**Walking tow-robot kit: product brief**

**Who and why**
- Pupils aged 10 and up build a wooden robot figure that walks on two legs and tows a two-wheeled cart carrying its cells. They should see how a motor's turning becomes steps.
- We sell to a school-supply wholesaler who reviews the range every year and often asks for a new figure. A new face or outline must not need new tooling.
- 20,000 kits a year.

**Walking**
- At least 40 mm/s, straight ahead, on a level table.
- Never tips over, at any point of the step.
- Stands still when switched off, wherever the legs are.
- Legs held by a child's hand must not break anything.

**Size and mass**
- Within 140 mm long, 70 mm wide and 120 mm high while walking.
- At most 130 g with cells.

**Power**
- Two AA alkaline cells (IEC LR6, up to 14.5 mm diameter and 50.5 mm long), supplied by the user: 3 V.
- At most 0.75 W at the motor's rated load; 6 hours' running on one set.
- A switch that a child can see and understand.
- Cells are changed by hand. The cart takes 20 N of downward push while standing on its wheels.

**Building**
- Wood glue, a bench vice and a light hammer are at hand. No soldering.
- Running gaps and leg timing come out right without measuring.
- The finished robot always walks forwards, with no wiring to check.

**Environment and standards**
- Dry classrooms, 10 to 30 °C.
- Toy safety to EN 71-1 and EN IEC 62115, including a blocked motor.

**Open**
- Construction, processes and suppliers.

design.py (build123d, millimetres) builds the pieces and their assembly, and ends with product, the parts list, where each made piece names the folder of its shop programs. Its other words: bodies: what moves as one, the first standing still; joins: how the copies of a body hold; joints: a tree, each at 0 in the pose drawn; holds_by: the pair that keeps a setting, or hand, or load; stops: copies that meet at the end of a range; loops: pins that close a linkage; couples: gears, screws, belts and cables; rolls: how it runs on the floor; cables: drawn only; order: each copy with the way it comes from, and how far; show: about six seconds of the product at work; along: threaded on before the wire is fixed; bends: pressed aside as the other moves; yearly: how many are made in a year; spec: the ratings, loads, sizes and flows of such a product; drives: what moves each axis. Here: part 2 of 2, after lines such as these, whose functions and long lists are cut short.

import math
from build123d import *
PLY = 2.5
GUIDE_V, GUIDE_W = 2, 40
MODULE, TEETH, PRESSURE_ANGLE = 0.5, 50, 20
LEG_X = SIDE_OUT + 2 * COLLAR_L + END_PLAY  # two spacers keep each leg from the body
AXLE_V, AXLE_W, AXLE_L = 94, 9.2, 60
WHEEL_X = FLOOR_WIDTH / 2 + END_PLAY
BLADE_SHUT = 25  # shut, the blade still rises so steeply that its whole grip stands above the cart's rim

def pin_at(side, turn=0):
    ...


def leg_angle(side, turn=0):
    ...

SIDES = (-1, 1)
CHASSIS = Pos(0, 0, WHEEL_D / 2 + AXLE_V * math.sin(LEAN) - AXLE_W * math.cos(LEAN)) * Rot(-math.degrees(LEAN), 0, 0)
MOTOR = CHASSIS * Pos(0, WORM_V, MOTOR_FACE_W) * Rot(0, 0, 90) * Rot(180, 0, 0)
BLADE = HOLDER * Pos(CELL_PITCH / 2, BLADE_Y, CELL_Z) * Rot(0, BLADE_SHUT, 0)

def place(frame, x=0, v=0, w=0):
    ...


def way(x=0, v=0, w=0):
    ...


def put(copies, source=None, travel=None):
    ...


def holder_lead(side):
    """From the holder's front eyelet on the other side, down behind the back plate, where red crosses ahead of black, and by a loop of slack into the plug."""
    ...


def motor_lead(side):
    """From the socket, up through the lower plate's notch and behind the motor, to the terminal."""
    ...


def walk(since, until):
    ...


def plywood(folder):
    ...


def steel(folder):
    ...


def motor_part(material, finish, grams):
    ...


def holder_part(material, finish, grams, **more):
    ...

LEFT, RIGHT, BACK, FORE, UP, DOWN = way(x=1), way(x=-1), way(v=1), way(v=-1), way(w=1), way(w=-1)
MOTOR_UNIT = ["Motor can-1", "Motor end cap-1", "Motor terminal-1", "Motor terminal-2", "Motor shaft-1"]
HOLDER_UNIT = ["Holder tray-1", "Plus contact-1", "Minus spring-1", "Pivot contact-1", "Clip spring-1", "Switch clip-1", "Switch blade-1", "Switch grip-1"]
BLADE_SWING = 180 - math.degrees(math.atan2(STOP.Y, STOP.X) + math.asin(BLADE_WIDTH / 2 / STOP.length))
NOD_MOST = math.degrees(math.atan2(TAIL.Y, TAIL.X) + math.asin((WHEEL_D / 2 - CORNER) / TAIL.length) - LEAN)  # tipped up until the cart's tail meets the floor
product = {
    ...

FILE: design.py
    "pieces": {
        "Figure plate": plywood("figure_plate"),
        "Body side": plywood("body_side"),
        "Upper motor plate": plywood("upper_motor_plate"),
        "Lower motor plate": plywood("lower_motor_plate"),
        "Back plate": plywood("back_plate"),
        "Leg": plywood("leg"),
        "Cart side": plywood("cart_side"),
        "Cart end": plywood("cart_end"),
        "Cart floor": plywood("cart_floor"),
        "Wheel": plywood("wheel"),
        "Gear": {"folder": "gear", "material": "acetal (POM)", "finish": "white plastic"},
        "Worm": {"folder": "worm", "material": "PA6", "finish": "white plastic"},
        "Gear guard": {"folder": "gear_guard", "material": "ABS", "finish": "#dfeaee plastic"},  # a clear grade, shown as a pale tint
        "Crank disc": {"folder": "crank_disc", "material": "acetal (POM)", "finish": "white plastic"},
        "Collar": {"folder": "collar", "material": "LDPE", "finish": "#f0532a plastic"},
        "Spacer": {"folder": "spacer", "material": "LDPE", "finish": "#f0532a plastic"},
        "Crankshaft": steel("crankshaft"),
        "Crank pin": steel("crank_pin"),
        "Cross rod": steel("cross_rod"),
        "Axle": steel("axle"),
        "Tape pad": {"folder": "tape_pad", "material": "foam", "finish": "black foam"},
        "Motor can": motor_part("steel", "zinc steel", 14.8),
        "Motor end cap": motor_part("PA6", "black plastic", 1.2),
        "Motor terminal": motor_part("brass", "brass", 0.008),
        "Motor shaft": motor_part("steel", "steel", 0.95),
        "Holder tray": holder_part("ABS", "black plastic", 7.5),
        "Plus contact": holder_part("brass", "nickel", 0.15),
        "Pivot contact": holder_part("brass", "nickel", 0.3),
        "Minus spring": holder_part("spring steel", "nickel", 0.35, flexible=True),
        "Clip spring": holder_part("spring steel", "nickel", 0.35, flexible=True),
        "Switch clip": holder_part("phosphor bronze", "nickel", 0.2, flexible=True),
        "Switch blade": holder_part("steel", "blackened steel", 0.55),  # the dark finish is a plating that conducts
        "Switch grip": holder_part("ABS", "black plastic", 0.1),
        "Motor socket": {"bought": "2-pin line socket PH 2.0, keyed, 2 A", "material": "PA6", "finish": "white plastic", "grams": 0.3},  # comes crimped on the motor's leads
        "Holder plug": {"bought": "2-pin plug JST PHR-2, keyed, 2 A", "material": "PA6", "finish": "white plastic", "grams": 0.15},  # comes crimped on the holder's leads
        "Cell": {"bought": "CELL AA", "finish": "black paint", "grams": 23},  # alkaline, supplied by the user
    },
    "bodies": {
        "axle": ["Axle-1", "Collar-5", "Collar-6"],
        "chassis": [
            "Figure plate-1", "Body side-1", "Body side-2", "Upper motor plate-1", "Lower motor plate-1", "Back plate-1", "Gear guard-1", "Cross rod-1", "Collar-3", "Collar-4", *[f"Spacer-{k}" for k in range(3, 7)],
            "Cart side-1", "Cart side-2", "Cart end-1", "Cart floor-1", "Tape pad-1", "Motor socket-1", "Holder plug-1", "Cell-1", "Cell-2", *MOTOR_UNIT[:-1], *HOLDER_UNIT[:-2],
        ],
        "rotor": ["Motor shaft-1", "Worm-1"],
        "crank": ["Crankshaft-1", "Gear-1", "Crank disc-1", "Crank disc-2", "Crank pin-1", "Crank pin-2", "Spacer-1", "Spacer-2", "Collar-1", "Collar-2"],
        "right leg": ["Leg-1"],
        "left leg": ["Leg-2"],
        "right wheel": ["Wheel-1"],
        "left wheel": ["Wheel-2"],
        "blade": ["Switch blade-1", "Switch grip-1"],
    },
    "joins": [
        # The tabs take wood glue. The motor is shut in between its two plates, and stays in for good.
        *[[plate, f"Body side-{k}", "glue"] for plate in ("Figure plate-1", "Back plate-1", "Upper motor plate-1", "Lower motor plate-1") for k in (1, 2)],
        *[[piece, f"Cart side-{k}", "glue"] for piece in ("Back plate-1", "Cart end-1", "Cart floor-1") for k in (1, 2)],
        *[["Gear guard-1", f"Body side-{k}", "press"] for k in (1, 2)],
        ["Worm-1", "Motor shaft-1", "press"],
        *[[piece, "Crankshaft-1", "press"] for piece in ("Gear-1", "Crank disc-1", "Crank disc-2")],
        *[[piece, f"Crank pin-{k}", "press"] for k in (1, 2) for piece in (f"Crank disc-{k}", f"Collar-{k}")],
        *[[f"Collar-{k}", "Cross rod-1", "press"] for k in (3, 4)],
        *[[f"Collar-{k}", "Axle-1", "press"] for k in (5, 6)],
        ["Switch grip-1", "Switch blade-1", "press"],
        ["Motor socket-1", "Back plate-1", "glue"],
        ["Holder plug-1", "Motor socket-1", "press"],
        ["Tape pad-1", "Cart floor-1", "glue"],  # the tape's own adhesive, on both faces
        ["Tape pad-1", "Holder tray-1", "glue"],
        *[[f"Cell-{k}", "Holder tray-1", "snap"] for k in (1, 2)],
    ],
    "joints": [
        # Nothing holds the chassis on the cart's axle: it rests on the lower sole, and each step lifts it 3 degrees
        {"name": "nod", "type": "hinge", "on": "axle", "moves": "chassis", "at": place(CHASSIS, 0, AXLE_V, AXLE_W), "axis": RIGHT, "range": [0, NOD_MOST], "holds_by": "load"},
        {"name": "crank", "type": "hinge", "on": "chassis", "moves": "crank", "at": place(CHASSIS), "axis": LEFT},
        {"name": "motor", "type": "hinge", "on": "chassis", "moves": "rotor", "at": place(MOTOR), "axis": UP},
        *[{"name": f"{name} crank pin", "type": "hinge", "on": "crank", "moves": f"{name} leg", "at": place(CHASSIS, s * (LEG_X + PLY / 2), pin_at(s).X, pin_at(s).Y), "axis": LEFT} for s, name in zip(SIDES, ("right", "left"))],
        *[{"name": f"{name} wheel", "type": "hinge", "on": "axle", "moves": f"{name} wheel", "at": place(CHASSIS, s * (WHEEL_X + PLY / 2), AXLE_V, AXLE_W), "axis": LEFT} for s, name in zip(SIDES, ("right", "left"))],
        {"name": "switch", "type": "hinge", "on": "chassis", "moves": "blade", "at": place(BLADE), "axis": BACK, "range": [0, BLADE_SWING - BLADE_SHUT], "holds_by": ["Switch blade-1", "Pivot contact-1"]},
    ],
    "stops": [{"joint": "switch", "at": angle, "between": ["Switch blade-1", "Holder tray-1"]} for angle in (0, BLADE_SWING - BLADE_SHUT)],
    "bends": [["Switch clip-1", "Switch blade-1"]],
    "loops": [{"between": [f"{name} leg", "chassis"], "type": "slot", "at": place(CHASSIS, s * (LEG_X + PLY / 2), GUIDE_V, GUIDE_W), "axis": LEFT, "along": way(0, *list(Vector(0, 1).rotate(Axis.Z, leg_angle(s)))[:2])} for s, name in zip(SIDES, ("right", "left"))],
    "couples": [{"follows": "crank", "drive": "motor", "ratio": -1 / TEETH, "between": ["Gear-1", "Worm-1"]}],
    # Through 50 : 1 at 35 % and behind the fuse, the crank gets 13 mN m at 112 rpm; stalled, without the fuse, 51 mN m. Walking asks 3.5 mN m, at about 150 rpm and 65 mm/s.
    "drives": [{"joint": "motor", "by": ["Motor can-1", "Motor shaft-1"], "rated": 0.00076, "peak": 0.0029, "speed": 5600 * 6}],
    # The wheels run free: the feet push the robot along by STRIDE a turn
    "rolls": {"along": [0, -1, 0], "wheels": [["right wheel", "Wheel-1"], ["left wheel", "Wheel-2"]]},
    # One rail: 3 V from two AA cells in series, 0.15 A walking and 0.25 A at rated load. There is no driver, sensor or brake.
    # Right cell's plus, red lead with its fuse (in a sleeve on the slack, left undrawn), plug and socket, motor, black lead, left cell's minus; left cell's plus, blade, clip, right cell's minus.
    # Red ends on the motor's plus terminal, the left one: the shaft then turns anticlockwise as seen from the worm, and the robot walks forward.
    # The switch stands shut, and lifting its blade by 15 degrees is the stop. The plug's key sets the way that the robot walks.
    "cables": [cable(side) for cable in (holder_lead, motor_lead) for side in SIDES],
    "order": [
        {"group": "motor", "steps": [put(MOTOR_UNIT), put(["Lower motor plate-1"], DOWN, 20), put(["Worm-1"], DOWN, 10), put(["Upper motor plate-1"], UP, 10)]},
        {"group": "shaft", "steps": [put(["Crankshaft-1"]), put(["Gear-1"], RIGHT, 25), put(["Gear guard-1"], way(v=-math.sqrt(0.5), w=-math.sqrt(0.5)), 30)]},
        *[{"group": f"crank {k}", "steps": [put([f"Crank disc-{k}"]), put([f"Crank pin-{k}"], out, 8)]} for k, out in ((1, RIGHT), (2, LEFT))],
        {"group": "back", "steps": [put(["Back plate-1"]), put(["Motor socket-1"], DOWN, 10)]},
        put(["Body side-1"]),
        put(["@motor"], LEFT, 10),
        put(["@shaft"], LEFT, 35),
        put(["Body side-2"], LEFT, 15),
        put(["Figure plate-1"], FORE, 15),
        put(["@back"], BACK, 10),
        put(["Cross rod-1"], LEFT, 50),
        *[put([copy], out, 22) for k, out in ((1, RIGHT), (2, LEFT)) for copy in (f"Spacer-{k}", f"@crank {k}", f"Spacer-{k + 2}", f"Spacer-{k + 4}", f"Leg-{k}", f"Collar-{k}", f"Collar-{k + 2}")],
        put(["Cart side-1"], RIGHT, 10),
        put(["Cart end-1"], LEFT, 10),
        put(["Cart side-2"], LEFT, 10),
        put(["Cart floor-1"], DOWN, 15),
        put(["Axle-1"], LEFT, 60),
        *[put([copy], out, 10) for k, out in ((1, RIGHT), (2, LEFT)) for copy in (f"Wheel-{k}", f"Collar-{k + 4}")],
        put(["Tape pad-1"], UP, 20),
        put(HOLDER_UNIT, UP, 30),
        put(["Holder plug-1"], BACK, 8),
        put(["Cell-1"], UP, 25),  # with the blade lifted
        put(["Cell-2"], UP, 25),
    ],
    "show": [
        *walk(0, 2),
        {"move": {"switch": 50}, "seconds": 0.6},
        {"move": {"switch": 0}, "seconds": 0.6},
        *walk(2, 4),
        {"move": {"switch": 50}, "seconds": 0.6},
    ],
    "spec": {"size": [60, 125, 100], "grams": 105, "volts": 3, "watts": 0.75, "run_hours": 6},  # the mass, with cells, is an estimate
}
